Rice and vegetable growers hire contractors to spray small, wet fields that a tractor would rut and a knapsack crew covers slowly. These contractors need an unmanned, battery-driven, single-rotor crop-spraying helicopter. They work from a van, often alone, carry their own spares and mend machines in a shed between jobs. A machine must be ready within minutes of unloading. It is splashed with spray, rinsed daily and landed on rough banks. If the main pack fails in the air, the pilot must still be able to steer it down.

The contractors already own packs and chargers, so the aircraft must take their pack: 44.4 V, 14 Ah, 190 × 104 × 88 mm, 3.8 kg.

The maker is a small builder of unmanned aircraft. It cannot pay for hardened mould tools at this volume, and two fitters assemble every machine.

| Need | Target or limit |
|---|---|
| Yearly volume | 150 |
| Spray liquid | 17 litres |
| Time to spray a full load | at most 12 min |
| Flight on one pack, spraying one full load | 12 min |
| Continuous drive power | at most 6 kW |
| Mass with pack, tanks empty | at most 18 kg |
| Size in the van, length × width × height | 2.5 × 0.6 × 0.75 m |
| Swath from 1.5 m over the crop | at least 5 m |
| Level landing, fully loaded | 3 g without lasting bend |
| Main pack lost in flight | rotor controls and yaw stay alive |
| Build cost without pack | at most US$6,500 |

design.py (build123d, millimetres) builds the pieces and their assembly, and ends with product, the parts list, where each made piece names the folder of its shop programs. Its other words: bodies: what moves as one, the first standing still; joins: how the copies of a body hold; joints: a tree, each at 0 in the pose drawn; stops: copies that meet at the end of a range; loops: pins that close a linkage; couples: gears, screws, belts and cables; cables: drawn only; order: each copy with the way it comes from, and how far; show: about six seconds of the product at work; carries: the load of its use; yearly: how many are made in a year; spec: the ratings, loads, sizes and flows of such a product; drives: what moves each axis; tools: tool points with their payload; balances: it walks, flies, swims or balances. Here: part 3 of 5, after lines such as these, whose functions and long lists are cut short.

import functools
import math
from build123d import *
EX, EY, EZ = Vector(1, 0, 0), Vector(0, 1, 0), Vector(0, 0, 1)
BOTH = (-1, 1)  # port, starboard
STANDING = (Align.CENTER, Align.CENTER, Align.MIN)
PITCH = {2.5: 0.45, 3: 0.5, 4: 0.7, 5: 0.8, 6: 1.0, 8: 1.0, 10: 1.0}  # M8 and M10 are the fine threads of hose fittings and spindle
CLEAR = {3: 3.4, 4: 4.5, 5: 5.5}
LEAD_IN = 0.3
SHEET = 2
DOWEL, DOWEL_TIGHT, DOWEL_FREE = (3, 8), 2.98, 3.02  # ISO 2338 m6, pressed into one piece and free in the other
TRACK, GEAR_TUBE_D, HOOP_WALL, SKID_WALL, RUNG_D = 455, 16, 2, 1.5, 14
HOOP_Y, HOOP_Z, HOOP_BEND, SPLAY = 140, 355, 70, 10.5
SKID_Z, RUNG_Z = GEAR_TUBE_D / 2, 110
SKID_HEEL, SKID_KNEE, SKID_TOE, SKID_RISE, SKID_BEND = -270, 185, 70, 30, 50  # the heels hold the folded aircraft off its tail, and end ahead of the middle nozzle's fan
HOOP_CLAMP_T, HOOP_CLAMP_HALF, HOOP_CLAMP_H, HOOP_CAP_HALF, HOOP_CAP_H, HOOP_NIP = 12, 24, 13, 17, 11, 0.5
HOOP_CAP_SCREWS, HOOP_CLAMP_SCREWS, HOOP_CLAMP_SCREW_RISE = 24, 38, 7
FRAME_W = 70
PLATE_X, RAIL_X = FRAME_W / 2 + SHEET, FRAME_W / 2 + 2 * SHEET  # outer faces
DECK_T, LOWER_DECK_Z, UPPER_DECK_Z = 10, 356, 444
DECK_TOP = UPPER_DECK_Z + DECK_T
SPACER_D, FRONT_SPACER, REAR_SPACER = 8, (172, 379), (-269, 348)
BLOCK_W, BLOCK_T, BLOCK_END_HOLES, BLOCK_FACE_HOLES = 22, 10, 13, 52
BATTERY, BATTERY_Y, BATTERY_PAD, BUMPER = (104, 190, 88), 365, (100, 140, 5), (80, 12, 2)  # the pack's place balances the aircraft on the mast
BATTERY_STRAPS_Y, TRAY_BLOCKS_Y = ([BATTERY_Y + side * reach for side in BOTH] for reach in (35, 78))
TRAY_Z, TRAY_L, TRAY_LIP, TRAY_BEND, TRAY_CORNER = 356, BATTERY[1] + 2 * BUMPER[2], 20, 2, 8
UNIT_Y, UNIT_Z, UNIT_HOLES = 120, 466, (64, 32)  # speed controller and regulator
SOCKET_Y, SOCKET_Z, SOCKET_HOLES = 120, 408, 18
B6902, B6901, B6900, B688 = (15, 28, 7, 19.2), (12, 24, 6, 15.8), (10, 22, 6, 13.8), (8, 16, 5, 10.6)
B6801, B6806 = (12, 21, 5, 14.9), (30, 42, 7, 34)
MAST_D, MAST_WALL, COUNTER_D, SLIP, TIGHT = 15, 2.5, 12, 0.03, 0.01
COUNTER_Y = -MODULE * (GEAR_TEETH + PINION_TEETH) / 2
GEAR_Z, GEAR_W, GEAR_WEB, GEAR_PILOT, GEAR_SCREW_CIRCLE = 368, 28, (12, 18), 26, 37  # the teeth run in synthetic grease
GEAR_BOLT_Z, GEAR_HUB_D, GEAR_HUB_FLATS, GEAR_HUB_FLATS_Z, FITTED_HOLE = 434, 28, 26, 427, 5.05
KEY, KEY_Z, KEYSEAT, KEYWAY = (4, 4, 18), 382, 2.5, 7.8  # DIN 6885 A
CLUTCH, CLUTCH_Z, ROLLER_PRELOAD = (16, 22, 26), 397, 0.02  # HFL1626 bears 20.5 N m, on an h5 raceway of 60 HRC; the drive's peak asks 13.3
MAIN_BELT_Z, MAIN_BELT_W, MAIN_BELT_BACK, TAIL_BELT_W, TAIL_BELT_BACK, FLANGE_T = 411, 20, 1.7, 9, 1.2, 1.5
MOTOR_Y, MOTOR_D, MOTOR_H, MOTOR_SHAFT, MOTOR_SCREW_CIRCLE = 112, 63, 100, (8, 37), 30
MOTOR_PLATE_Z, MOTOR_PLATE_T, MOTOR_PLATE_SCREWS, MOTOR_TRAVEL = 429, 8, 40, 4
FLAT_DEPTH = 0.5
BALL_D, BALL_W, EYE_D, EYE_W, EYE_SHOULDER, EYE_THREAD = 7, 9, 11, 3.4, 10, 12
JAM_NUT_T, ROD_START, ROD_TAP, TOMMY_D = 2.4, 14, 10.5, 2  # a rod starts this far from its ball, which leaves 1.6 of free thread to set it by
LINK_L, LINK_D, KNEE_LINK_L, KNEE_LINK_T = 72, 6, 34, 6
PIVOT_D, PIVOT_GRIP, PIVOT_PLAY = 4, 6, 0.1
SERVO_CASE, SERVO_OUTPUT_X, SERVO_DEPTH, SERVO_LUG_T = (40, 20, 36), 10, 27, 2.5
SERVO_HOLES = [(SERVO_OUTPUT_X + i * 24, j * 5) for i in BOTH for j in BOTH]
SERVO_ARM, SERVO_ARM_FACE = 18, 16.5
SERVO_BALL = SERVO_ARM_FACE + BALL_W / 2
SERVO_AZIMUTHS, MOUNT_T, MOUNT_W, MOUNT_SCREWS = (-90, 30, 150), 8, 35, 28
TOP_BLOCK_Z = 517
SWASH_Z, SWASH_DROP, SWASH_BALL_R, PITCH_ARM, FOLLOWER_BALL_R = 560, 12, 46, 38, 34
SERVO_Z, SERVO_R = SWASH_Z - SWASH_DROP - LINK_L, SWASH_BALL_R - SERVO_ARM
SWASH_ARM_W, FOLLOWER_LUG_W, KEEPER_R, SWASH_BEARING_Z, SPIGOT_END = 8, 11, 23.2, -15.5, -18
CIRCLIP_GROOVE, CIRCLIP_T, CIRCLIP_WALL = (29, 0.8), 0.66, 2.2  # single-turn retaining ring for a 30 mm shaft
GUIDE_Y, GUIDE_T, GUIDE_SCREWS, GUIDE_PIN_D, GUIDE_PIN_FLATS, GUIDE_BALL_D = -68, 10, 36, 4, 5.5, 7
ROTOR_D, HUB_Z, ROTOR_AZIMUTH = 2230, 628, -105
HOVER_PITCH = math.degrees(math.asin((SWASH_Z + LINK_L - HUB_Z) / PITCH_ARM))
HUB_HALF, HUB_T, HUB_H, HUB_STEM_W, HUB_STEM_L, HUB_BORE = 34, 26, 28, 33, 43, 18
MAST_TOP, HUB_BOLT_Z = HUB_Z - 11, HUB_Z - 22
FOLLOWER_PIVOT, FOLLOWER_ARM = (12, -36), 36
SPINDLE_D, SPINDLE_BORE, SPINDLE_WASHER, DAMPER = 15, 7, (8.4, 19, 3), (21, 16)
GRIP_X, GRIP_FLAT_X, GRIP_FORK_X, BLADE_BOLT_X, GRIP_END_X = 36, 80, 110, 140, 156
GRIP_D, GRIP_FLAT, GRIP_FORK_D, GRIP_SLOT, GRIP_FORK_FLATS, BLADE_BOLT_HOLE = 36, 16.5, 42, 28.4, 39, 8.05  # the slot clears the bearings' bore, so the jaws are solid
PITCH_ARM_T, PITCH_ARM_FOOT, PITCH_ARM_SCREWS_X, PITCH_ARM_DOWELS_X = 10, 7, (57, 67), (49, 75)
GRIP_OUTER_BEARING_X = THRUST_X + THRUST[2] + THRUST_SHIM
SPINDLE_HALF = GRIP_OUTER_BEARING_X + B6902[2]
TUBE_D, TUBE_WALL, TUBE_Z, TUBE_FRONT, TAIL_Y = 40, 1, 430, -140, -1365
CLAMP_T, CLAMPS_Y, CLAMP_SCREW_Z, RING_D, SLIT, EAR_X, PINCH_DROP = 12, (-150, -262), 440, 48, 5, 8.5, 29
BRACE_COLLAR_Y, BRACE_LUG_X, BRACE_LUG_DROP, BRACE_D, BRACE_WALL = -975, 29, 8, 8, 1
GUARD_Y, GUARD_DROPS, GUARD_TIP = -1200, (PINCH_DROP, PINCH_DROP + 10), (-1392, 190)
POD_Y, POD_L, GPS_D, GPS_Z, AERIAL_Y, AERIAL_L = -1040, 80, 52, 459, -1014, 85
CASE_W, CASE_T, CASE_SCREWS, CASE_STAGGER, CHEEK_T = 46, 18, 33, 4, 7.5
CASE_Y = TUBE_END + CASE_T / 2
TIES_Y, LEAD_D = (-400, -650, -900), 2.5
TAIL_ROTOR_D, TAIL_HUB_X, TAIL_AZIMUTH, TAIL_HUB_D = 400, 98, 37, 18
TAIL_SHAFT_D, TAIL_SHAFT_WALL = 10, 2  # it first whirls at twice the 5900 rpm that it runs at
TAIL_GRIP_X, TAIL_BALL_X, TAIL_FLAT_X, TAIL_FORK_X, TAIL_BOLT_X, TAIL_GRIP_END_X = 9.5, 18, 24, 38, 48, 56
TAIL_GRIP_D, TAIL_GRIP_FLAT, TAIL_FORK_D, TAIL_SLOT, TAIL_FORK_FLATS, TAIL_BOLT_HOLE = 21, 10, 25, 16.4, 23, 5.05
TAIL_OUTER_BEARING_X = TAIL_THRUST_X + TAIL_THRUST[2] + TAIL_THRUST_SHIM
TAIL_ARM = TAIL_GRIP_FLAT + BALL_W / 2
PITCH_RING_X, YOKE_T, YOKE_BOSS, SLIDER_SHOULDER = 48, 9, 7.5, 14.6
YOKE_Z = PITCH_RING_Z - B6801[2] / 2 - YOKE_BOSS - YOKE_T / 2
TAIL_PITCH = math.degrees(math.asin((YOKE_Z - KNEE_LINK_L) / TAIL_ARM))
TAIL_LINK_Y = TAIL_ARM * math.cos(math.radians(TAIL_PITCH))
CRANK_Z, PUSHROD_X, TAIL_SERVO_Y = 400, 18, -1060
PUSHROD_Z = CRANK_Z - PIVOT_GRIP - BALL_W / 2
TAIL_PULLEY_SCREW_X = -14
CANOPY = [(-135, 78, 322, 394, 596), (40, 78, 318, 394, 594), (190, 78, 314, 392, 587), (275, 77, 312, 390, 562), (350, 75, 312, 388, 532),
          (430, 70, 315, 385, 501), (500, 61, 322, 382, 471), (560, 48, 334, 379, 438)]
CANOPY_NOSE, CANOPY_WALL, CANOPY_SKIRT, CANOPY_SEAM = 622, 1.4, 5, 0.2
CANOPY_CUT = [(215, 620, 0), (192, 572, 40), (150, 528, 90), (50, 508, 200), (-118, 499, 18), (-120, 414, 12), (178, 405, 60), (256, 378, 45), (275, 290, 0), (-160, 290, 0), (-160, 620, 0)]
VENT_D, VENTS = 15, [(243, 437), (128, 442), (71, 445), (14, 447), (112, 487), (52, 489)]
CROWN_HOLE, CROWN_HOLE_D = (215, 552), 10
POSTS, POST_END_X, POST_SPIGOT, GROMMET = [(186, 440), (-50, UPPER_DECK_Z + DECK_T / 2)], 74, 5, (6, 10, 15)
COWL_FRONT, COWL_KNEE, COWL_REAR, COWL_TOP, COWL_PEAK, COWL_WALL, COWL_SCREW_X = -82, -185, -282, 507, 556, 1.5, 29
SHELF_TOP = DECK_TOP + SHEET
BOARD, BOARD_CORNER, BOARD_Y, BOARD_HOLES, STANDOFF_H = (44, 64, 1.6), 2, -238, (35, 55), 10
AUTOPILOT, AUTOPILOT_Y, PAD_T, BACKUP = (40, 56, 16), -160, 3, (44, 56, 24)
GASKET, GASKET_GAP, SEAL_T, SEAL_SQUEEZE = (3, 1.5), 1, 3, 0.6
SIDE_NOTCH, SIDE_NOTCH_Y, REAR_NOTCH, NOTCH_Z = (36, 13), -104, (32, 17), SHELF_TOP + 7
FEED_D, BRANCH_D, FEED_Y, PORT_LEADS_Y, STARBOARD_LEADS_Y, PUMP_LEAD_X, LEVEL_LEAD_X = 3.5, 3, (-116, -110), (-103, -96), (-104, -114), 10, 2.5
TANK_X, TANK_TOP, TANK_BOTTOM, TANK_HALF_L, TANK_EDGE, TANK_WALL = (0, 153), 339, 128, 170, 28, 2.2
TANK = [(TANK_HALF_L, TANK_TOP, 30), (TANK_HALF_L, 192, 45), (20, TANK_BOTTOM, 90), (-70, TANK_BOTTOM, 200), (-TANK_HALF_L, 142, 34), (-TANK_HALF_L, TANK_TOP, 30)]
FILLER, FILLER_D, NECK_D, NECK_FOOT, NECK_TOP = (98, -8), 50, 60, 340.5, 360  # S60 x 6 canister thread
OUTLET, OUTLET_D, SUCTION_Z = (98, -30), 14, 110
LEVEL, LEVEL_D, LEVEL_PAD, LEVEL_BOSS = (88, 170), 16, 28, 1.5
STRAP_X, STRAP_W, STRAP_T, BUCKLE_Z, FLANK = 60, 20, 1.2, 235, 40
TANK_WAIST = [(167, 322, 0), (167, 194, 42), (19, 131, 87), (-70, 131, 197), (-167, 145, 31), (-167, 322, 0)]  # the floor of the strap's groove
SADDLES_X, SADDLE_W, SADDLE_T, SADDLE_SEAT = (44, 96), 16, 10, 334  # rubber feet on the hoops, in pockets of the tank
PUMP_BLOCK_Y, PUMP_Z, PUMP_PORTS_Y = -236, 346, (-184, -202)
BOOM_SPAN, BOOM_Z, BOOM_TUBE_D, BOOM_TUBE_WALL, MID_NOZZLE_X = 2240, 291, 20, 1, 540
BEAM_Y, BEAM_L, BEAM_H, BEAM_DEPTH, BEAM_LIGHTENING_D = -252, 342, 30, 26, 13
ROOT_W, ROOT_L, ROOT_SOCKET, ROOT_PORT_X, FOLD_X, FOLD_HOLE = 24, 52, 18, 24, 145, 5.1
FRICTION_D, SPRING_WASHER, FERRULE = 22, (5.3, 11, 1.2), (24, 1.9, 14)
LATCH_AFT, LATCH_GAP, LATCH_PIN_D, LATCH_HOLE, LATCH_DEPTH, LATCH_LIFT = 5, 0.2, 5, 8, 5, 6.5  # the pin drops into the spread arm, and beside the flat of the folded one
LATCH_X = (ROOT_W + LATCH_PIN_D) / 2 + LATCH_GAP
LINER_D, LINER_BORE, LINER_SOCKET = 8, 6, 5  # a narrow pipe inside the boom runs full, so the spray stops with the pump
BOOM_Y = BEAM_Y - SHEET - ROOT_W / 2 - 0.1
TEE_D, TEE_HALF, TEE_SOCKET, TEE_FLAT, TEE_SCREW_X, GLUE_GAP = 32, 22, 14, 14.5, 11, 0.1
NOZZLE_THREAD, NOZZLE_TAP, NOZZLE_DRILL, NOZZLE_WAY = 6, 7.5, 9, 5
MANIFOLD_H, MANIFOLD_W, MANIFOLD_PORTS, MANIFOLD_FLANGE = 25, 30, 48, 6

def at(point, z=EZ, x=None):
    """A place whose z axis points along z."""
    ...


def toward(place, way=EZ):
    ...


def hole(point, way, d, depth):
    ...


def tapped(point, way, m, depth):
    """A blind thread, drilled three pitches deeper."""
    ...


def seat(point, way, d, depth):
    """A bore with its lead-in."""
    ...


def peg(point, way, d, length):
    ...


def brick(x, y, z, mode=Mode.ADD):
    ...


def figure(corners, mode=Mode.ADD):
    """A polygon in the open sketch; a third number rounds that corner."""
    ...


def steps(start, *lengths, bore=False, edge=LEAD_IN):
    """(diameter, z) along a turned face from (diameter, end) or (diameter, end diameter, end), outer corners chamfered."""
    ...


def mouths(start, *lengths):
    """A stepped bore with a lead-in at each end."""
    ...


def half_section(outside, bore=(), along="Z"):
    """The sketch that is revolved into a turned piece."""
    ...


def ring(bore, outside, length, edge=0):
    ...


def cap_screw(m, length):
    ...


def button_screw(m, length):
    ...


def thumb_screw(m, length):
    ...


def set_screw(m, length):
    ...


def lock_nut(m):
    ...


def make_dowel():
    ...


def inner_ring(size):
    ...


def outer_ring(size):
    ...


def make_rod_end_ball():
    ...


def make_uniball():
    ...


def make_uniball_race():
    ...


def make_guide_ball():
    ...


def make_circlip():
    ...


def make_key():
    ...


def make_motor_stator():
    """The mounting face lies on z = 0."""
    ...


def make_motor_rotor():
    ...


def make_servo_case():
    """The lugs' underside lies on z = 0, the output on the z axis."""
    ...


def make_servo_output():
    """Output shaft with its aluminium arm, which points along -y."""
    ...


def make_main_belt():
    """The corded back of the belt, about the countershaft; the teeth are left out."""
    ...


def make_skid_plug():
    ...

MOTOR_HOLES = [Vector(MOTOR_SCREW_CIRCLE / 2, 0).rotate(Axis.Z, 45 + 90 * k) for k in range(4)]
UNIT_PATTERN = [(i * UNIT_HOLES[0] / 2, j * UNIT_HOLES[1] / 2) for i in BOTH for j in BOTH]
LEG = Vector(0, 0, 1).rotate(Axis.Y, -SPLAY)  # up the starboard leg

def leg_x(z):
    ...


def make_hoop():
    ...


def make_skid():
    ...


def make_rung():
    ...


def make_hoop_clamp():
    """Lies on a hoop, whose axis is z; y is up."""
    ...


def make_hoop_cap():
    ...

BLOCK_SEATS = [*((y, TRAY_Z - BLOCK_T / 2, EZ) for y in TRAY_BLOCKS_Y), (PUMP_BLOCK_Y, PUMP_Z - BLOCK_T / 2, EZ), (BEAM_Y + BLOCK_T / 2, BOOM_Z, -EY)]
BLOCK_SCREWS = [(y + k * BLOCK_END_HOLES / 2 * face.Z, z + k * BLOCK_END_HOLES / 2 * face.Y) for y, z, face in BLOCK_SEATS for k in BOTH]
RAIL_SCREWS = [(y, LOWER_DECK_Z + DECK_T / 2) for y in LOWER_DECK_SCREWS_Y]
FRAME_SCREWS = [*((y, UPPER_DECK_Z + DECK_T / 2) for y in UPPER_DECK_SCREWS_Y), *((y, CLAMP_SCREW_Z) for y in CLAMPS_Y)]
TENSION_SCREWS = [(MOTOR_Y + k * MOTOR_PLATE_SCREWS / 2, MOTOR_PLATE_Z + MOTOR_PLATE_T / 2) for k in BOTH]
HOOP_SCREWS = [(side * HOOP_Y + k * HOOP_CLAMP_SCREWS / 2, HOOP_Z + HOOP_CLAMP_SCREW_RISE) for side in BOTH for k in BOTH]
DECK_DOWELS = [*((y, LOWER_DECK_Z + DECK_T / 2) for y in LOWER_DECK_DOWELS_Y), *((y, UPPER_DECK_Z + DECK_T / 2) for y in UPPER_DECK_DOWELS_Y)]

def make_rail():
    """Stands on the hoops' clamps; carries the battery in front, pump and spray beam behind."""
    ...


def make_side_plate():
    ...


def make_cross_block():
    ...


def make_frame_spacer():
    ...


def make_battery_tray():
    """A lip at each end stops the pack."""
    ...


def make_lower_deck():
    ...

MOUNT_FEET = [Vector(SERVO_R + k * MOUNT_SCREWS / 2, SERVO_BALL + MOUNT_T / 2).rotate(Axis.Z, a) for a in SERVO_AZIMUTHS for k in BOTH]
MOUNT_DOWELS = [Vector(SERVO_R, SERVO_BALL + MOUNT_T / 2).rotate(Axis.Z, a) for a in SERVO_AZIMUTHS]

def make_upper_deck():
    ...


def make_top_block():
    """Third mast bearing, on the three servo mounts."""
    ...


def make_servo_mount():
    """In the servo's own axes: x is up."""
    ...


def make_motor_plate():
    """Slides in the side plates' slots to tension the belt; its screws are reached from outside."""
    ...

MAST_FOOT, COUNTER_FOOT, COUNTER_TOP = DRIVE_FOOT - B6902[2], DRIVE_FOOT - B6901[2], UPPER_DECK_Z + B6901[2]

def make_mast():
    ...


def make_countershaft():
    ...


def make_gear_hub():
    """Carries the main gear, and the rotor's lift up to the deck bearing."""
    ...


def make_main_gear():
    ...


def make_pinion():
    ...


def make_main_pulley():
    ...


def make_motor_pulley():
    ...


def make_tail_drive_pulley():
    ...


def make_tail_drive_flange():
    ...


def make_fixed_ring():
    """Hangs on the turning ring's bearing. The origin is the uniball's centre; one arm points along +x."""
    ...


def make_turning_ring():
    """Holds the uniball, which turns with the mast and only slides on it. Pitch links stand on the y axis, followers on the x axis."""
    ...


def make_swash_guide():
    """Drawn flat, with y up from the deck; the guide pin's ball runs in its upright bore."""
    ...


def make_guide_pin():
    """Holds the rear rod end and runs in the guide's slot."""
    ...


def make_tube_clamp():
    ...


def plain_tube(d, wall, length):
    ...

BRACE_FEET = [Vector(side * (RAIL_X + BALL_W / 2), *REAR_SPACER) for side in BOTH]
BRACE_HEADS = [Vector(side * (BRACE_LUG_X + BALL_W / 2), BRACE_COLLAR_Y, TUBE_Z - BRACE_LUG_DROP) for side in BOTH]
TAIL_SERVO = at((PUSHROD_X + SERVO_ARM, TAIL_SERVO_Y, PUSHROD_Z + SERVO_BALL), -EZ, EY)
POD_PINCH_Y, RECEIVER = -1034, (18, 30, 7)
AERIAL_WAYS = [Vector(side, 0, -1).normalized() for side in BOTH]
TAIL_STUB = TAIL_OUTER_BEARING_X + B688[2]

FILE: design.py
# ---------------------------------------------------------------- canopy and cowl

def canopy_rows(wall):
    """Rows at steps that shorten toward the nose, on curves that never overshoot, closed by the nose; wall moves them inward."""
    y, half, bottom, chine, top = CANOPY[-1]
    rows = CANOPY + [(y + (CANOPY_NOSE - y) * math.sqrt(1 - f * f) ** 1.3, (half + CANOPY_SKIRT) * f - CANOPY_SKIRT, chine - 2 + (bottom - chine + 2) * f, chine - 2 + 2 * f, chine - 2 + (top - chine + 2) * f)
                     for f in (0.8, 0.6, 0.4, 0.2, 0.06)]
    spans = [math.hypot(b[0] - a[0], b[4] - a[4]) for a, b in zip(rows, rows[1:])]
    rates = [[(v - u) / h for u, v in zip(a, b)] for a, b, h in zip(rows, rows[1:], spans)]
    slopes = [rates[0], *([2 * p * q / (p + q) if p * q > 0 else 0 for p, q in zip(a, b)] for a, b in zip(rates, rates[1:])), rates[-1]]
    out, count = [], 36
    for i in range(count):
        s, k = sum(spans) * (1 - (1 - i / (count - 1)) ** 1.6), 0
        while k < len(spans) - 1 and s > spans[k]:
            s, k = s - spans[k], k + 1
        t, h = s / spans[k], spans[k]
        out.append([(1 + 2 * t) * (1 - t) ** 2 * a + t * (1 - t) ** 2 * h * p + t * t * (3 - 2 * t) * b + t * t * (t - 1) * h * q for a, b, p, q in zip(rows[k], rows[k + 1], slopes[k], slopes[k + 1])])
    if not wall:
        return out
    moved = []
    for k, (y, half, bottom, chine, top) in enumerate(out):
        a, b = out[max(k - 1, 0)], out[min(k + 1, count - 1)]
        rise = [abs(v - u) / (b[0] - a[0]) for u, v in zip(a, b)]
        back = wall * rise[1] / math.hypot(1, rise[1])  # the nose moves aft
        inward = lambda i: wall * math.hypot(1, rise[i]) - back * rise[i]
        moved.append((y - back - (k == 0), half - inward(1), bottom + inward(2), chine, top - inward(4)))
    return moved


def canopy_section(y, half, bottom, chine, top):
    """Starboard half: a full crown over the chine, a chin that leans in under it."""
    edges = []
    for end, power, lean in ((top, 2.7, 0), (bottom, 2.7, 0.22)):
        points = []
        for k in range(9):
            c, s = math.cos(k * math.pi / 16), math.sin(k * math.pi / 16)
            r = (abs(c) ** power + s**power) ** (-1 / power)
            points.append(((half + CANOPY_SKIRT) * r * c * (1 - lean * r * s) - CANOPY_SKIRT, y, chine + (end - chine) * r * s * (1 - 0.04 * r * c)))
        edges.append(Edge.make_spline(points, parameters=list(range(9))))
    return Wire([*edges, Edge.make_line(edges[0] @ 1, edges[1] @ 1)])


@functools.cache
def canopy_body(wall=0):
    return Solid.make_loft([canopy_section(*row) for row in canopy_rows(wall)])


def canopy_openings():
    with BuildSketch(Plane.YZ.offset(-10)) as cut:
        figure(CANOPY_CUT)
        with Locations(*VENTS):
            Circle(VENT_D / 2)
        with Locations(*POSTS):
            Circle(GROMMET[1] / 2)
        with Locations(CROWN_HOLE):
            Circle(CROWN_HOLE_D / 2)
    return cut.sketch


@functools.cache
def make_canopy_right():
    starboard = Solid.make_box(200, 900, 400, Plane((CANOPY_SEAM / 2, -200, 250)))
    with BuildPart() as part:
        add(canopy_body() & starboard)
        add(canopy_body(CANOPY_WALL) & starboard, mode=Mode.SUBTRACT)
        extrude(canopy_openings(), 120, mode=Mode.SUBTRACT)
    return part.part


def make_canopy_left():
    return mirror(make_canopy_right(), Plane.YZ)


POST_L = POST_END_X - PLATE_X
POST = [(3.1, -9), (4, -8.5), (4, -SHEET), (3, -SHEET), (3, 0), (9.4, 0), (10, 0.3), (10, POST_L - 0.3), (9.4, POST_L), (GROMMET[0], POST_L), (GROMMET[0], POST_L + 3), (4.6, POST_L + POST_SPIGOT)]


def make_canopy_post():
    """Its tapered spigot finds the grommet and carries the hood while the screw is out."""
    with BuildPart() as part:
        revolve(half_section(POST), Axis.Z)
        tapped((0, 0, POST_L + POST_SPIGOT), -EZ, 3, 11.5)
        hole((-5, 0, 12), EX, 3, 10)  # for a tommy bar
    return part.part


COWL_SCREWS = [(side * COWL_SCREW_X, y) for y in CLAMPS_Y for side in BOTH]
BOARD_PATTERN = [(i * BOARD_HOLES[0] / 2, j * BOARD_HOLES[1] / 2) for i in BOTH for j in BOTH]


def cowl_section(y, ridge, top, wall):
    half, shoulder = PLATE_X - wall, COWL_TOP - 8 - 0.5 * wall
    points = [(half, SHELF_TOP + GASKET_GAP - wall), (half - 1, shoulder), (ridge - 0.6 * wall, top - wall)]
    return Face(Wire.make_polygon([(x, y, z) for x, z in points] + [(-x, y, z) for x, z in reversed(points)]))


def make_cowl():
    """Covers autopilot and spray board; its ridge rises to the swashplate's guide."""
    with BuildPart() as part:
        for wall, mode in ((0, Mode.ADD), (COWL_WALL, Mode.SUBTRACT)):
            loft([cowl_section(COWL_FRONT - wall, 8, COWL_PEAK - wall / 2, wall), cowl_section(COWL_KNEE, 30, COWL_TOP, wall), cowl_section(COWL_REAR + wall, 30, COWL_TOP, wall)], ruled=True, mode=mode)
        for x, y in COWL_SCREWS:
            peg((x, y, SHELF_TOP), EZ, 10, COWL_TOP - SHELF_TOP - 2)
            hole((x, y, SHELF_TOP + 4), EZ, 7, 100)
            hole((x, y, SHELF_TOP), EZ, CLEAR[3], 4)
        with BuildSketch(Plane.YZ):  # cable ways, port and starboard
            with Locations((SIDE_NOTCH_Y, SHELF_TOP)):
                RectangleRounded(SIDE_NOTCH[0], 2 * SIDE_NOTCH[1], 4)
        extrude(amount=40, both=True, mode=Mode.SUBTRACT)
        with BuildSketch(Plane.XZ.offset(-COWL_REAR - 3)):  # cable way aft
            with Locations((0, SHELF_TOP)):
                RectangleRounded(REAR_NOTCH[0], 2 * REAR_NOTCH[1], 4)
        extrude(amount=4, mode=Mode.SUBTRACT)
    return part.part


def make_cowl_gasket():
    """Foam tape round the shelf's edge, which the cowl squeezes by a third."""
    with BuildPart() as part:
        with BuildSketch():
            RectangleRounded(2 * PLATE_X, COWL_FRONT - COWL_REAR, 2)
            Rectangle(2 * (PLATE_X - GASKET[0]), COWL_FRONT - COWL_REAR - 2 * GASKET[0], mode=Mode.SUBTRACT)
        extrude(amount=GASKET[1])
    return part.part


PLUG_Z, TUBE_LEADS_Z = DECK_TOP + STANDOFF_H + BOARD[2] + 2.5, SHELF_TOP + 4
TUBE_LEADS_X = [lane * (LEAD_D + 1) for lane in (-1, 0, 1)]


def cable_seal(notch, leads):
    """Fills a notch of the cowl, with a hole (place, height, size) for each lead; y is up from the shelf."""
    half, top = notch[0] / 2 + SEAL_SQUEEZE, notch[1] + SEAL_SQUEEZE
    with BuildPart() as part:
        with BuildSketch():
            figure([(-half, GASKET_GAP), (half, GASKET_GAP), (half, top, 4), (-half, top, 4)])
            for x, z, d in leads:
                with Locations((x, z - SHELF_TOP)):
                    Circle(d / 2, mode=Mode.SUBTRACT)  # slit with a knife to take its lead
        extrude(amount=SEAL_T)
    return part.part


def make_port_seal():
    return cable_seal(SIDE_NOTCH, [(y - SIDE_NOTCH_Y, NOTCH_Z, d) for d, places in ((FEED_D, FEED_Y), (LEAD_D, PORT_LEADS_Y)) for y in places])


def make_starboard_seal():
    return cable_seal(SIDE_NOTCH, [(y - SIDE_NOTCH_Y, NOTCH_Z, LEAD_D) for y in STARBOARD_LEADS_Y])


def make_rear_seal():
    return cable_seal(REAR_NOTCH, [*((x, TUBE_LEADS_Z, LEAD_D) for x in TUBE_LEADS_X), *((side * x, PLUG_Z, d) for side in BOTH for x, d in ((PUMP_LEAD_X, BRANCH_D), (LEVEL_LEAD_X, LEAD_D)))])


def make_shelf():
    with BuildPart() as part:
        with BuildSketch():
            with Locations((0, (COWL_FRONT + COWL_REAR) / 2)):
                RectangleRounded(2 * PLATE_X, COWL_FRONT - COWL_REAR, 2)
            with Locations(*COWL_SCREWS):
                Circle(CLEAR[3] / 2, mode=Mode.SUBTRACT)
            with Locations(*[(x, BOARD_Y + y) for x, y in BOARD_PATTERN]):
                Circle(4.2 / 2, mode=Mode.SUBTRACT)  # clinch standoffs
        extrude(amount=SHEET)
    return part.part


def make_spray_board():
    with BuildPart() as part:
        with BuildSketch():
            RectangleRounded(BOARD[0], BOARD[1], BOARD_CORNER)
            with Locations(*BOARD_PATTERN):
                Circle(3.2 / 2, mode=Mode.SUBTRACT)
        extrude(amount=BOARD[2])
    return part.part


# ---------------------------------------------------------------- tanks and spray boom

def strap_groove(wall):
    """What the strap's groove takes from the tank; its flanks slope, and wall moves it inward."""
    def waist(x, grow):
        with BuildSketch(Plane.YZ.offset(STRAP_X + x)) as section:
            figure([(TANK_WAIST[0][0], 390, 20), *TANK_WAIST[1:-1], (TANK_WAIST[-1][0], 390, 20)])
            if grow != wall:
                offset(amount=grow - wall)
        return section.sketch

    floor = STRAP_W / 2 + 0.5 + wall * math.tan(math.radians(FLANK / 2))
    edge = floor + 8 / math.tan(math.radians(FLANK))
    sections = [waist(-edge, 8), waist(-floor, 0), waist(floor, 0), waist(edge, 8)]
    with BuildPart() as part:
        brick((STRAP_X - edge, STRAP_X + edge), (-200, 200), (90, 380))
        loft(sections, ruled=True, mode=Mode.SUBTRACT)
    return part.part


def saddle_pocket(wall):
    """It runs out through the tank's end, along +y, so that the mould draws."""
    room = 0.5 + wall * math.tan(math.radians(FLANK / 2))
    with BuildPart() as part:
        with BuildSketch(Plane.XY.offset(SADDLE_SEAT - wall)):
            with Locations((0, HOOP_Y - SADDLE_W / 2 - room)):
                RectangleRounded(SADDLE_T + 2 * room, 50, 0.5, align=(Align.CENTER, Align.MIN))
        extrude(amount=12, taper=FLANK - 90)
    return part.part


@functools.cache
def tank_body(wall=0):
    """The starboard tank's outside, or the room inside its wall."""
    with BuildPart() as part:
        with BuildSketch(Plane.YZ.offset(TANK_X[0] + wall)):
            figure(TANK)
            if wall:
                offset(amount=-wall)
        extrude(amount=TANK_X[1] - TANK_X[0] - 2 * wall)
        fillet([e for f in part.faces().filter_by(Axis.X) for e in f.edges()], TANK_EDGE - wall)
        add(strap_groove(wall), mode=Mode.SUBTRACT)
        for place, d, flare, depth in ((at((*FILLER, NECK_FOOT), -EZ), NECK_D + 4, 7, 7), (at((LEVEL[0], -TANK_HALF_L - LEVEL_BOSS, LEVEL[1]), EY), LEVEL_PAD, 5, 12)):  # flat pads
            with Locations(place * Pos(0, 0, wall)):
                Cone(d / 2 - wall / 2, d / 2 - wall / 2 + flare, depth, align=STANDING)
        with Locations(*[Pos(x, 0, 0) * Rot(0, 0, turn) for x in SADDLES_X for turn in (0, 180)]):
            add(saddle_pocket(wall), mode=Mode.SUBTRACT)
    return part.part


@functools.cache
def make_tank_right():
    with BuildPart() as part:
        add(tank_body())
        add(tank_body(TANK_WALL), mode=Mode.SUBTRACT)
        hole((*FILLER, NECK_FOOT), -EZ, FILLER_D, 5)
        hole((*OUTLET, TANK_BOTTOM), EZ, OUTLET_D, 5)
        hole((LEVEL[0], -TANK_HALF_L - LEVEL_BOSS, LEVEL[1]), EY, LEVEL_D, 5)
    return part.part


def make_tank_left():
    return mirror(make_tank_right(), Plane.YZ)


def make_tank_saddle():
    """Rubber foot between a hoop, whose axis is z, and a tank; y is up"""
    half, foot = SADDLE_W / 2, SADDLE_SEAT - HOOP_Z
    with BuildPart() as part:
        with BuildSketch():
            figure([(-half, foot, 1), (half, foot, 1), (half, -5), (-half, -5)])
            Circle(GEAR_TUBE_D / 2, mode=Mode.SUBTRACT)
        extrude(amount=SADDLE_T)
    return part.part


BEAM_LIGHTENING_X = [side * x for side in BOTH for x in range(46, 127, 20)]


def make_spray_beam():
    """A channel; the origin is the middle of its back, and its flanges stand along +z."""
    with BuildPart() as part:
        brick((-BEAM_L / 2, BEAM_L / 2), (-BEAM_H / 2, BEAM_H / 2), (0, BEAM_DEPTH))
        brick((-BEAM_L / 2, BEAM_L / 2), (SHEET - BEAM_H / 2, BEAM_H / 2 - SHEET), (SHEET, BEAM_DEPTH), Mode.SUBTRACT)
        for x in (0, *BEAM_LIGHTENING_X):
            hole((x, 0, 0), EZ, BEAM_LIGHTENING_D, SHEET)
        for side in BOTH:
            hole((side * BLOCK_FACE_HOLES / 2, 0, 0), EZ, CLEAR[4], SHEET)
            hole((side * FOLD_X, -BEAM_H / 2, BEAM_Y - BOOM_Y), EY, FOLD_HOLE, BEAM_H)
            hole((side * (FOLD_X + LATCH_X), BEAM_H / 2, BEAM_Y - BOOM_Y + LATCH_AFT), -EY, LATCH_HOLE, SHEET)
    return part.part


def make_arm_root():
    """Swings on the z axis; its flat faces stop on the beam's back, spread and folded."""
    half = ROOT_W / 2
    with BuildPart() as part:
        with BuildSketch():
            figure([(0, half), (ROOT_L, half), (ROOT_L, -half), (-half, -half, 1), (-half, 0)])
            Circle(half)
            Circle(FOLD_HOLE / 2, mode=Mode.SUBTRACT)
        extrude(amount=half, both=True)
        seat((ROOT_L, 0, 0), -EX, BOOM_TUBE_D + GLUE_GAP, ROOT_SOCKET)
        hole((ROOT_L, 0, 0), -EX, LINER_D + GLUE_GAP, ROOT_SOCKET + LINER_SOCKET)
        hole((ROOT_L, 0, 0), -EX, LINER_BORE, ROOT_L - ROOT_PORT_X + 2)
        for side in BOTH:  # one root serves either arm
            hole((LATCH_X, -LATCH_AFT, side * half), -side * EZ, LATCH_PIN_D + 0.1, LATCH_DEPTH + 1)
        hole((ROOT_PORT_X, -half, 0), EY, 8, 8)
        hole((ROOT_PORT_X, -half, 0), EY, 7, half + 4)
    return part.part


INNER_TUBE_X = FOLD_X + ROOT_L - ROOT_SOCKET
TEE_STOP = TEE_HALF - TEE_SOCKET
LINER_STOP = TEE_STOP - LINER_SOCKET
TEE = (steps(-TEE_HALF, (TEE_D - 4, 8 - TEE_HALF), (TEE_D, TEE_HALF - 8), (TEE_D - 4, TEE_HALF), edge=0.8),
       mouths(-TEE_HALF, (BOOM_TUBE_D + GLUE_GAP, -TEE_STOP), (LINER_D + GLUE_GAP, -LINER_STOP), (LINER_BORE, LINER_STOP), (LINER_D + GLUE_GAP, TEE_STOP), (BOOM_TUBE_D + GLUE_GAP, TEE_HALF)))
ELBOW = (steps(-TEE_HALF, (TEE_D - 4, 8 - TEE_HALF), (TEE_D, TEE_HALF - 8), edge=0.8),
         [*TEE[1][:7], (0, LINER_STOP), (0, TEE_HALF - 8)])
INNER_TUBE_L, OUTER_TUBE_L = MID_NOZZLE_X - TEE_STOP - INNER_TUBE_X, BOOM_SPAN / 2 - MID_NOZZLE_X - 2 * TEE_STOP


def make_inner_tube():
    return plain_tube(BOOM_TUBE_D, BOOM_TUBE_WALL, INNER_TUBE_L)


def make_outer_tube():
    return plain_tube(BOOM_TUBE_D, BOOM_TUBE_WALL, OUTER_TUBE_L)


def make_inner_liner():
    return ring(LINER_BORE, LINER_D, INNER_TUBE_L + 2 * LINER_SOCKET)


def make_outer_liner():
    return ring(LINER_BORE, LINER_D, OUTER_TUBE_L + 2 * LINER_SOCKET)


def make_arm_ferrule():
    return plain_tube(*FERRULE)


def nozzle_fitting(section, sides):
    """A screw from above locks each tube in its socket."""
    with BuildPart() as part:
        revolve(half_section(*section, along="X"), Axis.X)
        brick((-TEE_HALF, TEE_HALF), (-TEE_D, TEE_D), (-TEE_D, -TEE_FLAT), Mode.SUBTRACT)
        hole((0, 0, -TEE_FLAT), EZ, 10, NOZZLE_TAP)
        hole((0, 0, -TEE_FLAT), EZ, 10 - PITCH[10], NOZZLE_DRILL)
        hole((0, 0, 0), -EZ, NOZZLE_WAY, TEE_D)
        for side in sides:
            hole((side * TEE_SCREW_X, 0, 0), EZ, 4, TEE_D)
    return part.part


def make_nozzle_tee():
    return nozzle_fitting(TEE, BOTH)


def make_nozzle_elbow():
    return nozzle_fitting(ELBOW, [-1])


def make_manifold():
    """Feeds both arms and the middle nozzle; the origin is on the beam's inner face."""
    half, ports = MANIFOLD_W / 2, -MANIFOLD_PORTS
    side = [(33, 0), (33, -MANIFOLD_FLANGE, 2), (half, -MANIFOLD_FLANGE, 5), (half, ports - 12, 4)]
    with BuildPart() as part:
        with BuildSketch():
            figure([*side, *[(-x, *rest) for x, *rest in reversed(side)]])
        extrude(amount=MANIFOLD_H / 2, both=True)
        hole((0, 0, 0), -EY, 7, MANIFOLD_PORTS + 3)
        hole((0, 0, 0), -EY, 8, 8)
        hole((-half, ports, 0), EX, 7, MANIFOLD_W)
        hole((0, ports, -MANIFOLD_H / 2), EZ, 9, MANIFOLD_H / 2 + 2)
        hole((0, ports, -MANIFOLD_H / 2), EZ, 10, 9)
        for k in BOTH:
            hole((k * half, ports, 0), -k * EX, 8, 8)
            hole((k * BLOCK_FACE_HOLES / 2, 0, 0), -EY, CLEAR[4], MANIFOLD_FLANGE)
    return part.part


# ---------------------------------------------------------------- where the copies stand

def upright(x):
    """For a plate drawn flat, whose first face lies at x."""
    return at((x, 0, 0), EX, EY)


def on_tube(y):
    return at((0, y, TUBE_Z), -EY, EX)


def from_sides(x, holes):
    return [at((side * x, y, z), side * EX) for side in BOTH for y, z in holes]


def along(places, *shifts):
    """Turned parts on the x axis of each place."""
    return [place * at((x, 0, 0), EX) for place in places for x in shifts]


def knee_between(a, b, first, second):
    """Where two links from a and b meet, outboard."""
    span = math.dist(a, b)
    turn = math.atan2(b[1] - a[1], b[0] - a[0]) + math.acos((first**2 + span**2 - second**2) / (2 * first * span))
    return a[0] + first * math.cos(turn), a[1] + first * math.sin(turn)


ROTOR = Rot(0, 0, ROTOR_AZIMUTH)
HEAD = [Pos(0, 0, HUB_Z) * Rot(0, 0, ROTOR_AZIMUTH + turn) for turn in (0, 180)]
GRIPS = [side * Rot(-HOVER_PITCH, 0, 0) for side in HEAD]
COUNTER, MOTOR = Pos(0, COUNTER_Y, 0) * Rot(0, 0, 90), Pos(0, MOTOR_Y, 0)
MOTOR_FACE = MOTOR * Pos(0, 0, MOTOR_PLATE_Z + MOTOR_PLATE_T)
SWASH = Pos(0, 0, SWASH_Z)

SPOKES = [Rot(0, 0, azimuth) for azimuth in SERVO_AZIMUTHS]
SERVOS = [spoke * at((SERVO_R, SERVO_BALL, SERVO_Z), -EY, EZ) for spoke in SPOKES]
TAIL = [at((TAIL_HUB_X, TAIL_Y, TUBE_Z), -EX, EY.rotate(Axis.X, TAIL_AZIMUTH + turn)) for turn in (0, 180)]
TAIL_GRIPS = [side * Rot(-TAIL_PITCH, 0, 0) for side in TAIL]
TAIL_AXIS = at((0, TAIL_Y, TUBE_Z), EX, toward(TAIL[0], EY))
PITCH_RING = at((PITCH_RING_X, TAIL_Y, TUBE_Z), -EX, -EY)
CHEEKS = [at((side * CASE_W / 2, TAIL_Y, TUBE_Z), side * EX, EY) for side in BOTH]
ARM_ROOTS = [at((side * FOLD_X, BOOM_Y, BOOM_Z), side * EZ, side * EX) for side in BOTH]
TEES, ELBOWS = ([at((side * x, BOOM_Y, BOOM_Z), EZ, side * EX) for side in BOTH] for x in (MID_NOZZLE_X, BOOM_SPAN / 2))
MANIFOLD = Pos(0, BEAM_Y - SHEET, BOOM_Z)
NOZZLES = [*(place * at((0, 0, -TEE_FLAT), EZ, -EX) for place in (*TEES, *ELBOWS)), MANIFOLD * Pos(0, -MANIFOLD_PORTS, -MANIFOLD_H / 2)]
HOSE_TAILS = [*(root * at((ROOT_PORT_X, -ROOT_W / 2, 0), -EY) for root in ARM_ROOTS),
              *(MANIFOLD * at((side * MANIFOLD_W / 2, -MANIFOLD_PORTS, 0), side * EX) for side in BOTH), MANIFOLD * at((0, 0, 0), EY)]
FILLERS = [Pos(side * FILLER[0], FILLER[1], NECK_TOP) for side in BOTH]
STRAINER = Vector(0, OUTLET[1], SUCTION_Z)
HOSE_CLIPS = [*((f"Tank hose-{k + 1}", at(STRAINER + EX * side * x, EX, -EZ)) for k, side in enumerate(BOTH) for x in (22, OUTLET[0] - 16)), ("Suction hose-1", at(STRAINER - EY * 22, EY, -EZ)),
              *((name, at((0, y, PUMP_Z - 8), EZ, EX)) for name, y in zip(("Suction hose-1", "Delivery hose-1"), PUMP_PORTS_Y))]
UNITS = [at((side * PLATE_X, UNIT_Y, UNIT_Z), side * EX, EY) for side in BOTH]
SOCKET = at((PLATE_X, SOCKET_Y, SOCKET_Z), EX, EY)
SOCKET_X, PACK_LEADS_Z = PLATE_X + 9, (SOCKET_Z + 6, SOCKET_Z - 6)
PACK_LEAD = [Vector(SOCKET_X + out, y, 0) for out, y in ((0, BATTERY_Y - BATTERY[1] / 2), (0, 200), (5, 182), (0, 164), (0, SOCKET_Y + 30))]
SWITCH_Z = SHELF_TOP + PAD_T + AUTOPILOT[2] + BACKUP[2] / 2
MAST_BEARINGS = [Pos(0, 0, z) for z in (MAST_FOOT, UPPER_DECK_Z, TOP_BLOCK_Z + DECK_T - B6902[2])]
COUNTER_BEARINGS = [COUNTER * Pos(0, 0, z) for z in (COUNTER_FOOT, UPPER_DECK_Z)]
GRIP_BEARINGS = along(GRIPS, GRIP_X, GRIP_OUTER_BEARING_X)
TAIL_GRIP_BEARINGS = along(TAIL_GRIPS, TAIL_GRIP_X, TAIL_OUTER_BEARING_X)
BLADES, TAIL_BLADES = [grip * Pos(BLADE_BOLT_X, 0, 0) for grip in GRIPS], [grip * Pos(TAIL_BOLT_X, 0, 0) for grip in TAIL_GRIPS]
HOOP_CLAMPS = [at((side * (PLATE_X - HOOP_CLAMP_T / 2), end * HOOP_Y, HOOP_Z), EX, EY) for side in BOTH for end in BOTH]
FOLDS = [Pos(side * FOLD_X, BOOM_Y, BOOM_Z) for side in BOTH]
LATCHES = [fold * Pos(side * LATCH_X, -LATCH_AFT, BEAM_H / 2) for side, fold in zip(BOTH, FOLDS)]
COCKS = [at((side * OUTLET[0], OUTLET[1], TANK_BOTTOM), EZ, -side * EX) for side in BOTH]
DOWELS = {  # the piece that they are pressed into: places, with z out of it
    "Lower deck-1": from_sides(PLATE_X - DOWEL[1], DECK_DOWELS[:2]),
    "Upper deck-1": from_sides(PLATE_X - DOWEL[1], DECK_DOWELS[2:]),
    **{f"Servo mount-{k + 1}": [at(place + EZ * z - way * DOWEL[1] / 2, way) for z, way in ((DECK_TOP, -EZ), (TOP_BLOCK_Z, EZ))] for k, place in enumerate(MOUNT_DOWELS)},
    "Case collar-1": from_sides((CASE_W - DOWEL[1]) / 2, [(CASE_Y - CASE_STAGGER, TUBE_Z + k * CASE_SCREWS / 2) for k in BOTH]),
    **{f"Main grip-{k + 1}": [grip * at((x, DOWEL[1] / 2 - GRIP_FLAT, 0), -EY) for x in PITCH_ARM_DOWELS_X] for k, grip in enumerate(GRIPS)},
}
DOWEL_SEATS = [(name, place) for name, places in DOWELS.items() for place in places]

FOLLOWER_Y = FOLLOWER_LUG_W / 2 + BALL_W / 2
KNEE = knee_between(FOLLOWER_PIVOT, (FOLLOWER_BALL_R, SWASH_Z - HUB_Z), FOLLOWER_ARM, KNEE_LINK_L)
FOLLOWER_ARMS = [side * at((FOLLOWER_PIVOT[0], HUB_T / 2 + PIVOT_PLAY / 2, FOLLOWER_PIVOT[1]), EY, (KNEE[0] - FOLLOWER_PIVOT[0], 0, KNEE[1] - FOLLOWER_PIVOT[1])) for side in HEAD]
KNEE_LINKS = [*(side * at((KNEE[0], FOLLOWER_Y, KNEE[1]), EY, (FOLLOWER_BALL_R - KNEE[0], 0, SWASH_Z - HUB_Z - KNEE[1])) for side in HEAD),
              *(side * at((TAIL_BALL_X, -TAIL_LINK_Y, YOKE_Z), EY, -EZ) for side in TAIL)]
PIVOT_SCREWS = [*(link * Pos(0, 0, KNEE_LINK_T / 2) for link in KNEE_LINKS), *(arm * Pos(0, 0, -PIVOT_PLAY / 2) for arm in FOLLOWER_ARMS),
                *(at((PITCH_RING_X, CASE_Y, TUBE_Z + side * (TUBE_Z - CRANK_Z - PIVOT_PLAY)), side * EZ) for side in BOTH)]

# Each link runs between two balls; a ball's z axis points to the head of its screw.
SERVO_LINKS = [(servo * Pos(0, -SERVO_ARM, SERVO_BALL), spoke * at((SWASH_BALL_R, 0, SWASH_Z - SWASH_DROP), EX)) for servo, spoke in zip(SERVOS, SPOKES)]
PITCH_LINKS = [(side * at((0, -PITCH_ARM, SWASH_Z - HUB_Z), -EY), grip * at((0, -PITCH_ARM, 0), -EX)) for side, grip in zip(HEAD, GRIPS)]
PUSHROD = (TAIL_SERVO * Pos(0, -SERVO_ARM, SERVO_BALL), at((PUSHROD_X, CASE_Y, PUSHROD_Z), -EZ))
BRACES = [(at(foot, side * EX), at(head, side * EX)) for side, foot, head in zip(BOTH, BRACE_FEET, BRACE_HEADS)]
LINKS = [*SERVO_LINKS, *PITCH_LINKS, PUSHROD, *BRACES]
KNEE_BALLS = [*(side * at((FOLLOWER_BALL_R, FOLLOWER_Y, SWASH_Z - HUB_Z), EY) for side in HEAD), *(grip * at((TAIL_BALL_X, -TAIL_ARM, 0), -EY) for grip in TAIL_GRIPS)]
BALLS = [*(ball for link in LINKS for ball in link), *KNEE_BALLS]
SHANKS = [(far - ball.position).normalized() for ball, far in zip(BALLS, [*(ball.position for link in LINKS for ball in link[::-1]), *(link.position for link in KNEE_LINKS)])]
EYES = [at(ball.position, toward(ball) - way * way.dot(toward(ball)), way) for ball, way in zip(BALLS, SHANKS)]
RODS = [at(ball.position + way * ROD_START, way) for ball, way in zip(BALLS, SHANKS)]
JAM_NUTS = [eye * at((ROD_START - JAM_NUT_T, 0, 0), EX, EY) for eye in EYES]
LEFT_ENDS = range(0, 12, 2)  # the first end of each turnbuckle
RIGHT_ENDS = [k for k in range(len(BALLS)) if k not in LEFT_ENDS]
BALL_HEADS = [ball * Pos(0, 0, BALL_W / 2) for ball in BALLS]
SHORT_BALLS, LONG_BALLS, BRACE_BALLS = (0, 2, 4, 10, 11, 13, 15, 18, 19), (3, 5, 6, 7, 8, 9, 16, 17), (12, 14)  # ball 1 takes the guide pin

# Cap screws are class 12.9 in both rotors and the mast; each screw without a lock nut or a rubber under it takes medium threadlocker.
SCREWS = {  # piece: standard, thread, length, places
    "Frame screw": ("ISO4762", 4, 10, from_sides(PLATE_X, FRAME_SCREWS + TENSION_SCREWS)),
    "Rail screw": ("ISO4762", 4, 12, from_sides(RAIL_X, RAIL_SCREWS)),
    "Hoop clamp screw": ("ISO4762", 4, 12, from_sides(RAIL_X, HOOP_SCREWS)),
    "Hoop cap screw": ("ISO7380", 4, 20, [clamp * at((side * HOOP_CAP_SCREWS / 2, -HOOP_CAP_H, 0), -EY) for clamp in HOOP_CLAMPS for side in BOTH]),
    "Block screw": ("ISO4762", 3, 8, from_sides(RAIL_X, BLOCK_SCREWS)),
    "Spacer screw": ("ISO4762", 3, 10, from_sides(RAIL_X, [FRONT_SPACER])),
    "Tray screw": ("ISO7380", 4, 10, [Pos(side * BLOCK_FACE_HOLES / 2, y, TRAY_Z + SHEET) for y in TRAY_BLOCKS_Y for side in BOTH]),
    "Pump screw": ("ISO4762", 4, 12, [Pos(side * BLOCK_FACE_HOLES / 2, PUMP_BLOCK_Y, PUMP_Z + 3) for side in BOTH]),
    "Beam screw": ("ISO4762", 4, 16, [MANIFOLD * at((side * BLOCK_FACE_HOLES / 2, -MANIFOLD_FLANGE, 0), -EY) for side in BOTH]),
    "Unit screw": ("ISO7380", 3, 6, [*(unit * at((x, y, -SHEET), -EZ) for unit in UNITS for x, y in UNIT_PATTERN), *(SOCKET * at((k * SOCKET_HOLES / 2, 0, -SHEET), -EZ) for k in BOTH)]),
    "Motor screw": ("ISO4762", 4, 14, [MOTOR * at(place + EZ * MOTOR_PLATE_Z, -EZ) for place in MOTOR_HOLES]),
    "Gear screw": ("ISO4762", 4, 12, [ROTOR * Rot(0, 0, 60 * k) * at((GEAR_SCREW_CIRCLE / 2, 0, GEAR_Z + GEAR_WEB[0]), -EZ) for k in range(6)]),
    "Mast bolt": ("shanked", 5, 35, [ROTOR * at((0, GEAR_HUB_FLATS / 2, GEAR_BOLT_Z), EY), ROTOR * at((0, HUB_T / 2, HUB_BOLT_Z), EY)]),
    "Mount screw": ("ISO4762", 3, 16, [at(foot + EZ * z, way) for z, way in ((UPPER_DECK_Z, -EZ), (TOP_BLOCK_Z + DECK_T, EZ)) for foot in MOUNT_FEET]),
    "Servo screw": ("ISO4762", 3, 8, [servo * Pos(x, y, SERVO_LUG_T) for servo in SERVOS for x, y in SERVO_HOLES]),
    "Guide screw": ("ISO4762", 3, 16, [Pos(side * GUIDE_SCREWS / 2, GUIDE_Y, DECK_TOP + 10) for side in BOTH]),
    "Keeper screw": ("ISO7380", 2.5, 6, [SWASH * spoke * at((KEEPER_R, 0, SWASH_BEARING_Z - 0.5), -EZ) for spoke in SPOKES]),
    "Spindle screw": ("ISO21269", 8, 20, along(GRIPS, SPINDLE_HALF + SPINDLE_WASHER[2])),
    "Pitch arm screw": ("ISO4762", 4, 14, [grip * at((x, -GRIP_FLAT - PITCH_ARM_FOOT, 0), -EY) for grip in GRIPS for x in PITCH_ARM_SCREWS_X]),
    "Blade bolt": ("shanked", 8, 50, [blade * Pos(0, 0, GRIP_FORK_FLATS / 2) for blade in BLADES]),
    "Short ball screw": ("ISO4762", 3, 14, [BALL_HEADS[k] for k in SHORT_BALLS]),
    "Long ball screw": ("ISO4762", 3, 16, [BALL_HEADS[k] for k in LONG_BALLS]),
    "Brace screw": ("ISO4762", 3, 20, [BALL_HEADS[k] for k in BRACE_BALLS]),
    "Pinch screw": ("ISO4762", 3, 16, [*(at((-EAR_X, y, TUBE_Z - PINCH_DROP), -EX) for y in (*CLAMPS_Y, BRACE_COLLAR_Y)), at((-EAR_X, CASE_Y, TUBE_Z + PINCH_DROP), -EX)]),
    "Guard screw": ("ISO4762", 3, 20, [at((-EAR_X - SHEET, GUARD_Y, TUBE_Z - drop), -EX) for drop in GUARD_DROPS]),
    "Pod screw": ("ISO4762", 3, 22, [at((-EAR_X, POD_PINCH_Y, TUBE_Z - PINCH_DROP), -EX)]),
    "Cheek screw": ("ISO4762", 3, 14, from_sides(CASE_W / 2 + CHEEK_T, [(CASE_Y + CASE_STAGGER, TUBE_Z + k * CASE_SCREWS / 2) for k in BOTH])),
    "Tail grip screw": ("ISO4762", 5, 10, along(TAIL_GRIPS, TAIL_STUB + 1)),
    "Tail blade bolt": ("shanked", 5, 30, [blade * at((0, 0, -TAIL_FORK_FLATS / 2), -EZ) for blade in TAIL_BLADES]),
    "Fold bolt": ("shanked", 5, 40, [fold * Pos(0, 0, BEAM_H / 2) for fold in FOLDS]),
    "Fitting screw": ("ISO4762", 4, 8, [place * Pos(side * TEE_SCREW_X, 0, BOOM_TUBE_D / 2 + 8) for tee, elbow in zip(TEES, ELBOWS) for place, side in ((tee, -1), (tee, 1), (elbow, -1))]),
    "Board screw": ("ISO7380", 3, 6, [Pos(x, BOARD_Y + y, DECK_TOP + STANDOFF_H + BOARD[2]) for x, y in BOARD_PATTERN]),
    "Cowl screw": ("ISO4762", 3, 12, [Pos(x, y, SHELF_TOP + 4) for x, y in COWL_SCREWS]),
    "Canopy screw": ("DIN653", 3, 10, from_sides(POST_END_X + POST_SPIGOT, POSTS)),
    "Motor set screw": ("ISO4026", 4, 8, [MOTOR * at((MOTOR_SHAFT[0] / 2 - FLAT_DEPTH + 8, 0, MAIN_BELT_Z), EX)]),
    "Pulley set screw": ("ISO4026", 4, 6, [COUNTER * at((COUNTER_D / 2 - FLAT_DEPTH + 6, 0, TUBE_Z), EX)]),
    "Tail set screw": ("ISO4026", 4, 4, [TAIL_AXIS * at((TAIL_SHAFT_D / 2 - FLAT_DEPTH + 4, 0, z), EX) for z in (TAIL_PULLEY_SCREW_X, TAIL_HUB_X)]),
}
PLAIN_LENGTHS = {"Mast bolt": HUB_T - 2, "Blade bolt": GRIP_FORK_FLATS - 2, "Tail blade bolt": TAIL_FORK_FLATS - 2, "Fold bolt": BEAM_H - 1}  # no thread lies in a shear plane
MAST_NUTS = [ROTOR * at((0, -GEAR_HUB_FLATS / 2, GEAR_BOLT_Z), -EY), ROTOR * at((0, -HUB_T / 2, HUB_BOLT_Z), -EY)]
POST_NUTS = [at((side * FRAME_W / 2, *POSTS[0]), -side * EX) for side in BOTH]
BLADE_NUTS = [grip * at((BLADE_BOLT_X, 0, -GRIP_FORK_FLATS / 2), -EZ) for grip in GRIPS]
TAIL_NUTS = [grip * Pos(TAIL_BOLT_X, 0, TAIL_FORK_FLATS / 2) for grip in TAIL_GRIPS]
POD_SERVO_SCREWS = [TAIL_SERVO * Pos(x, y, SERVO_LUG_T) for x, y in SERVO_HOLES]
AERIALS = [at(Vector(0, AERIAL_Y, TUBE_Z) + way * RING_D / 2, way) for way in AERIAL_WAYS]


def screws(name):
    standard, m, length, places = SCREWS[name]
    return every(places, {"ISO7380": button_screw, "ISO4026": set_screw, "DIN653": thumb_screw}.get(standard, cap_screw)(m, length))


def every(places, piece):
    return [place * piece for place in places]


def both_faces(blades, root):
    return [blade * at((0, 0, side * root / 2), side * EZ) for blade in blades for side in BOTH]


if __name__ == "__main__":
    assembly = Compound(children=[
        # Landing gear
        *every([Pos(0, -side * HOOP_Y, 0) for side in BOTH], make_hoop()),  # Hoop
        *every([at((side * leg_x(RUNG_Z), 0, RUNG_Z), (side * LEG.X, 0, LEG.Z), (LEG.Z, 0, -side * LEG.X)) for side in BOTH], make_rung()),  # Rung
        *every([Pos(side * TRACK / 2, 0, SKID_Z) for side in BOTH], make_skid()),  # Skid
        *every([at((side * TRACK / 2, SKID_HEEL, SKID_Z), -EY) for side in BOTH], make_skid_plug()),  # Skid plug
        *every([upright(-RAIL_X), upright(PLATE_X)], make_rail()),  # Rail
        *every(HOOP_CLAMPS, make_hoop_clamp()),  # Hoop clamp
        *every(HOOP_CLAMPS, make_hoop_cap()),  # Hoop cap
        *every([at((0, y, z), face, EX) for y, z, face in BLOCK_SEATS], make_cross_block()),  # Cross block
        Pos(0, BATTERY_Y, TRAY_Z) * make_battery_tray(),  # Battery tray-1
        # Frame
        *every([upright(-PLATE_X), upright(FRAME_W / 2)], make_side_plate()),  # Side plate
        *every([at((-FRAME_W / 2, y, z), EX) for y, z in (FRONT_SPACER, REAR_SPACER)], make_frame_spacer()),  # Frame spacer
        Pos(0, 0, LOWER_DECK_Z) * make_lower_deck(),  # Lower deck-1
        Pos(0, 0, UPPER_DECK_Z) * make_upper_deck(),  # Upper deck-1
        Pos(0, 0, TOP_BLOCK_Z) * make_top_block(),  # Top block-1
        *every(SERVOS, make_servo_mount()),  # Servo mount
        MOTOR * Pos(0, 0, MOTOR_PLATE_Z) * make_motor_plate(),  # Motor plate-1
        *every([on_tube(y) for y in CLAMPS_Y], make_tube_clamp()),  # Tube clamp
        *every([place for _, place in DOWEL_SEATS], make_dowel()),  # Dowel
        # Main drive
        MOTOR_FACE * Rot(0, 0, 90) * make_motor_stator(),  # Motor stator-1
        MOTOR_FACE * make_motor_rotor(),  # Motor rotor-1
        MOTOR * make_motor_pulley(),  # Motor pulley-1
        Pos(0, COUNTER_Y, MAIN_BELT_Z) * make_main_belt(),  # Main belt-1
        COUNTER * make_countershaft(),  # Countershaft-1
        COUNTER * Pos(COUNTER_D / 2 - KEYSEAT, 0, KEY_Z) * make_key(),  # Key-1
        COUNTER * make_pinion(),  # Pinion-1
        COUNTER * Pos(0, 0, CLUTCH_Z) * ring(CLUTCH[0] - ROLLER_PRELOAD, *CLUTCH[1:], edge=LEAD_IN),  # One-way clutch-1
        COUNTER * make_main_pulley(),  # Main pulley-1
        COUNTER * make_tail_drive_pulley(),  # Tail drive pulley-1
        COUNTER * make_tail_drive_flange(),  # Tail drive flange-1
        *every(COUNTER_BEARINGS, inner_ring(B6901)),  # Counter bearing inner
        *every(COUNTER_BEARINGS, outer_ring(B6901)),  # Counter bearing outer
        ROTOR * make_mast(),  # Mast-1
        ROTOR * make_gear_hub(),  # Gear hub-1
        ROTOR * make_main_gear(),  # Main gear-1
        *every(MAST_BEARINGS, inner_ring(B6902)),  # Mast bearing inner
        *every(MAST_BEARINGS, outer_ring(B6902)),  # Mast bearing outer
        *every(MAST_NUTS, lock_nut(5)),  # Mast nut
        # Swashplate and controls
        *every(SERVOS, make_servo_case()),  # Servo case
        *every(SERVOS, make_servo_output()),  # Servo output
        SWASH * make_uniball(),  # Uniball-1
        SWASH * make_uniball_race(),  # Uniball race-1
        SWASH * SPOKES[0] * make_fixed_ring(),  # Fixed ring-1
        SWASH * Pos(0, 0, SWASH_BEARING_Z) * inner_ring(B6806),  # Swash bearing inner-1
        SWASH * Pos(0, 0, SWASH_BEARING_Z) * outer_ring(B6806),  # Swash bearing outer-1
        SWASH * Pos(0, 0, SWASH_BEARING_Z - CIRCLIP_T) * make_circlip(),  # Swash circlip-1
        SWASH * ROTOR * make_turning_ring(),  # Turning ring-1
        *every([place * Pos(0, 0, -0.5) for place in SCREWS["Keeper screw"][3]], ring(2.7, 6, 0.5)),  # Keeper washer
        at((0, GUIDE_Y, DECK_TOP), -EY, EX) * make_swash_guide(),  # Swash guide-1
        BALL_HEADS[1] * make_guide_pin(),  # Guide pin-1
        at((0, GUIDE_Y, SWASH_Z - SWASH_DROP), EY) * make_guide_ball(),  # Guide ball-1
        *every([BALLS[k] for k in RIGHT_ENDS], make_rod_end_ball()),  # Rod end ball
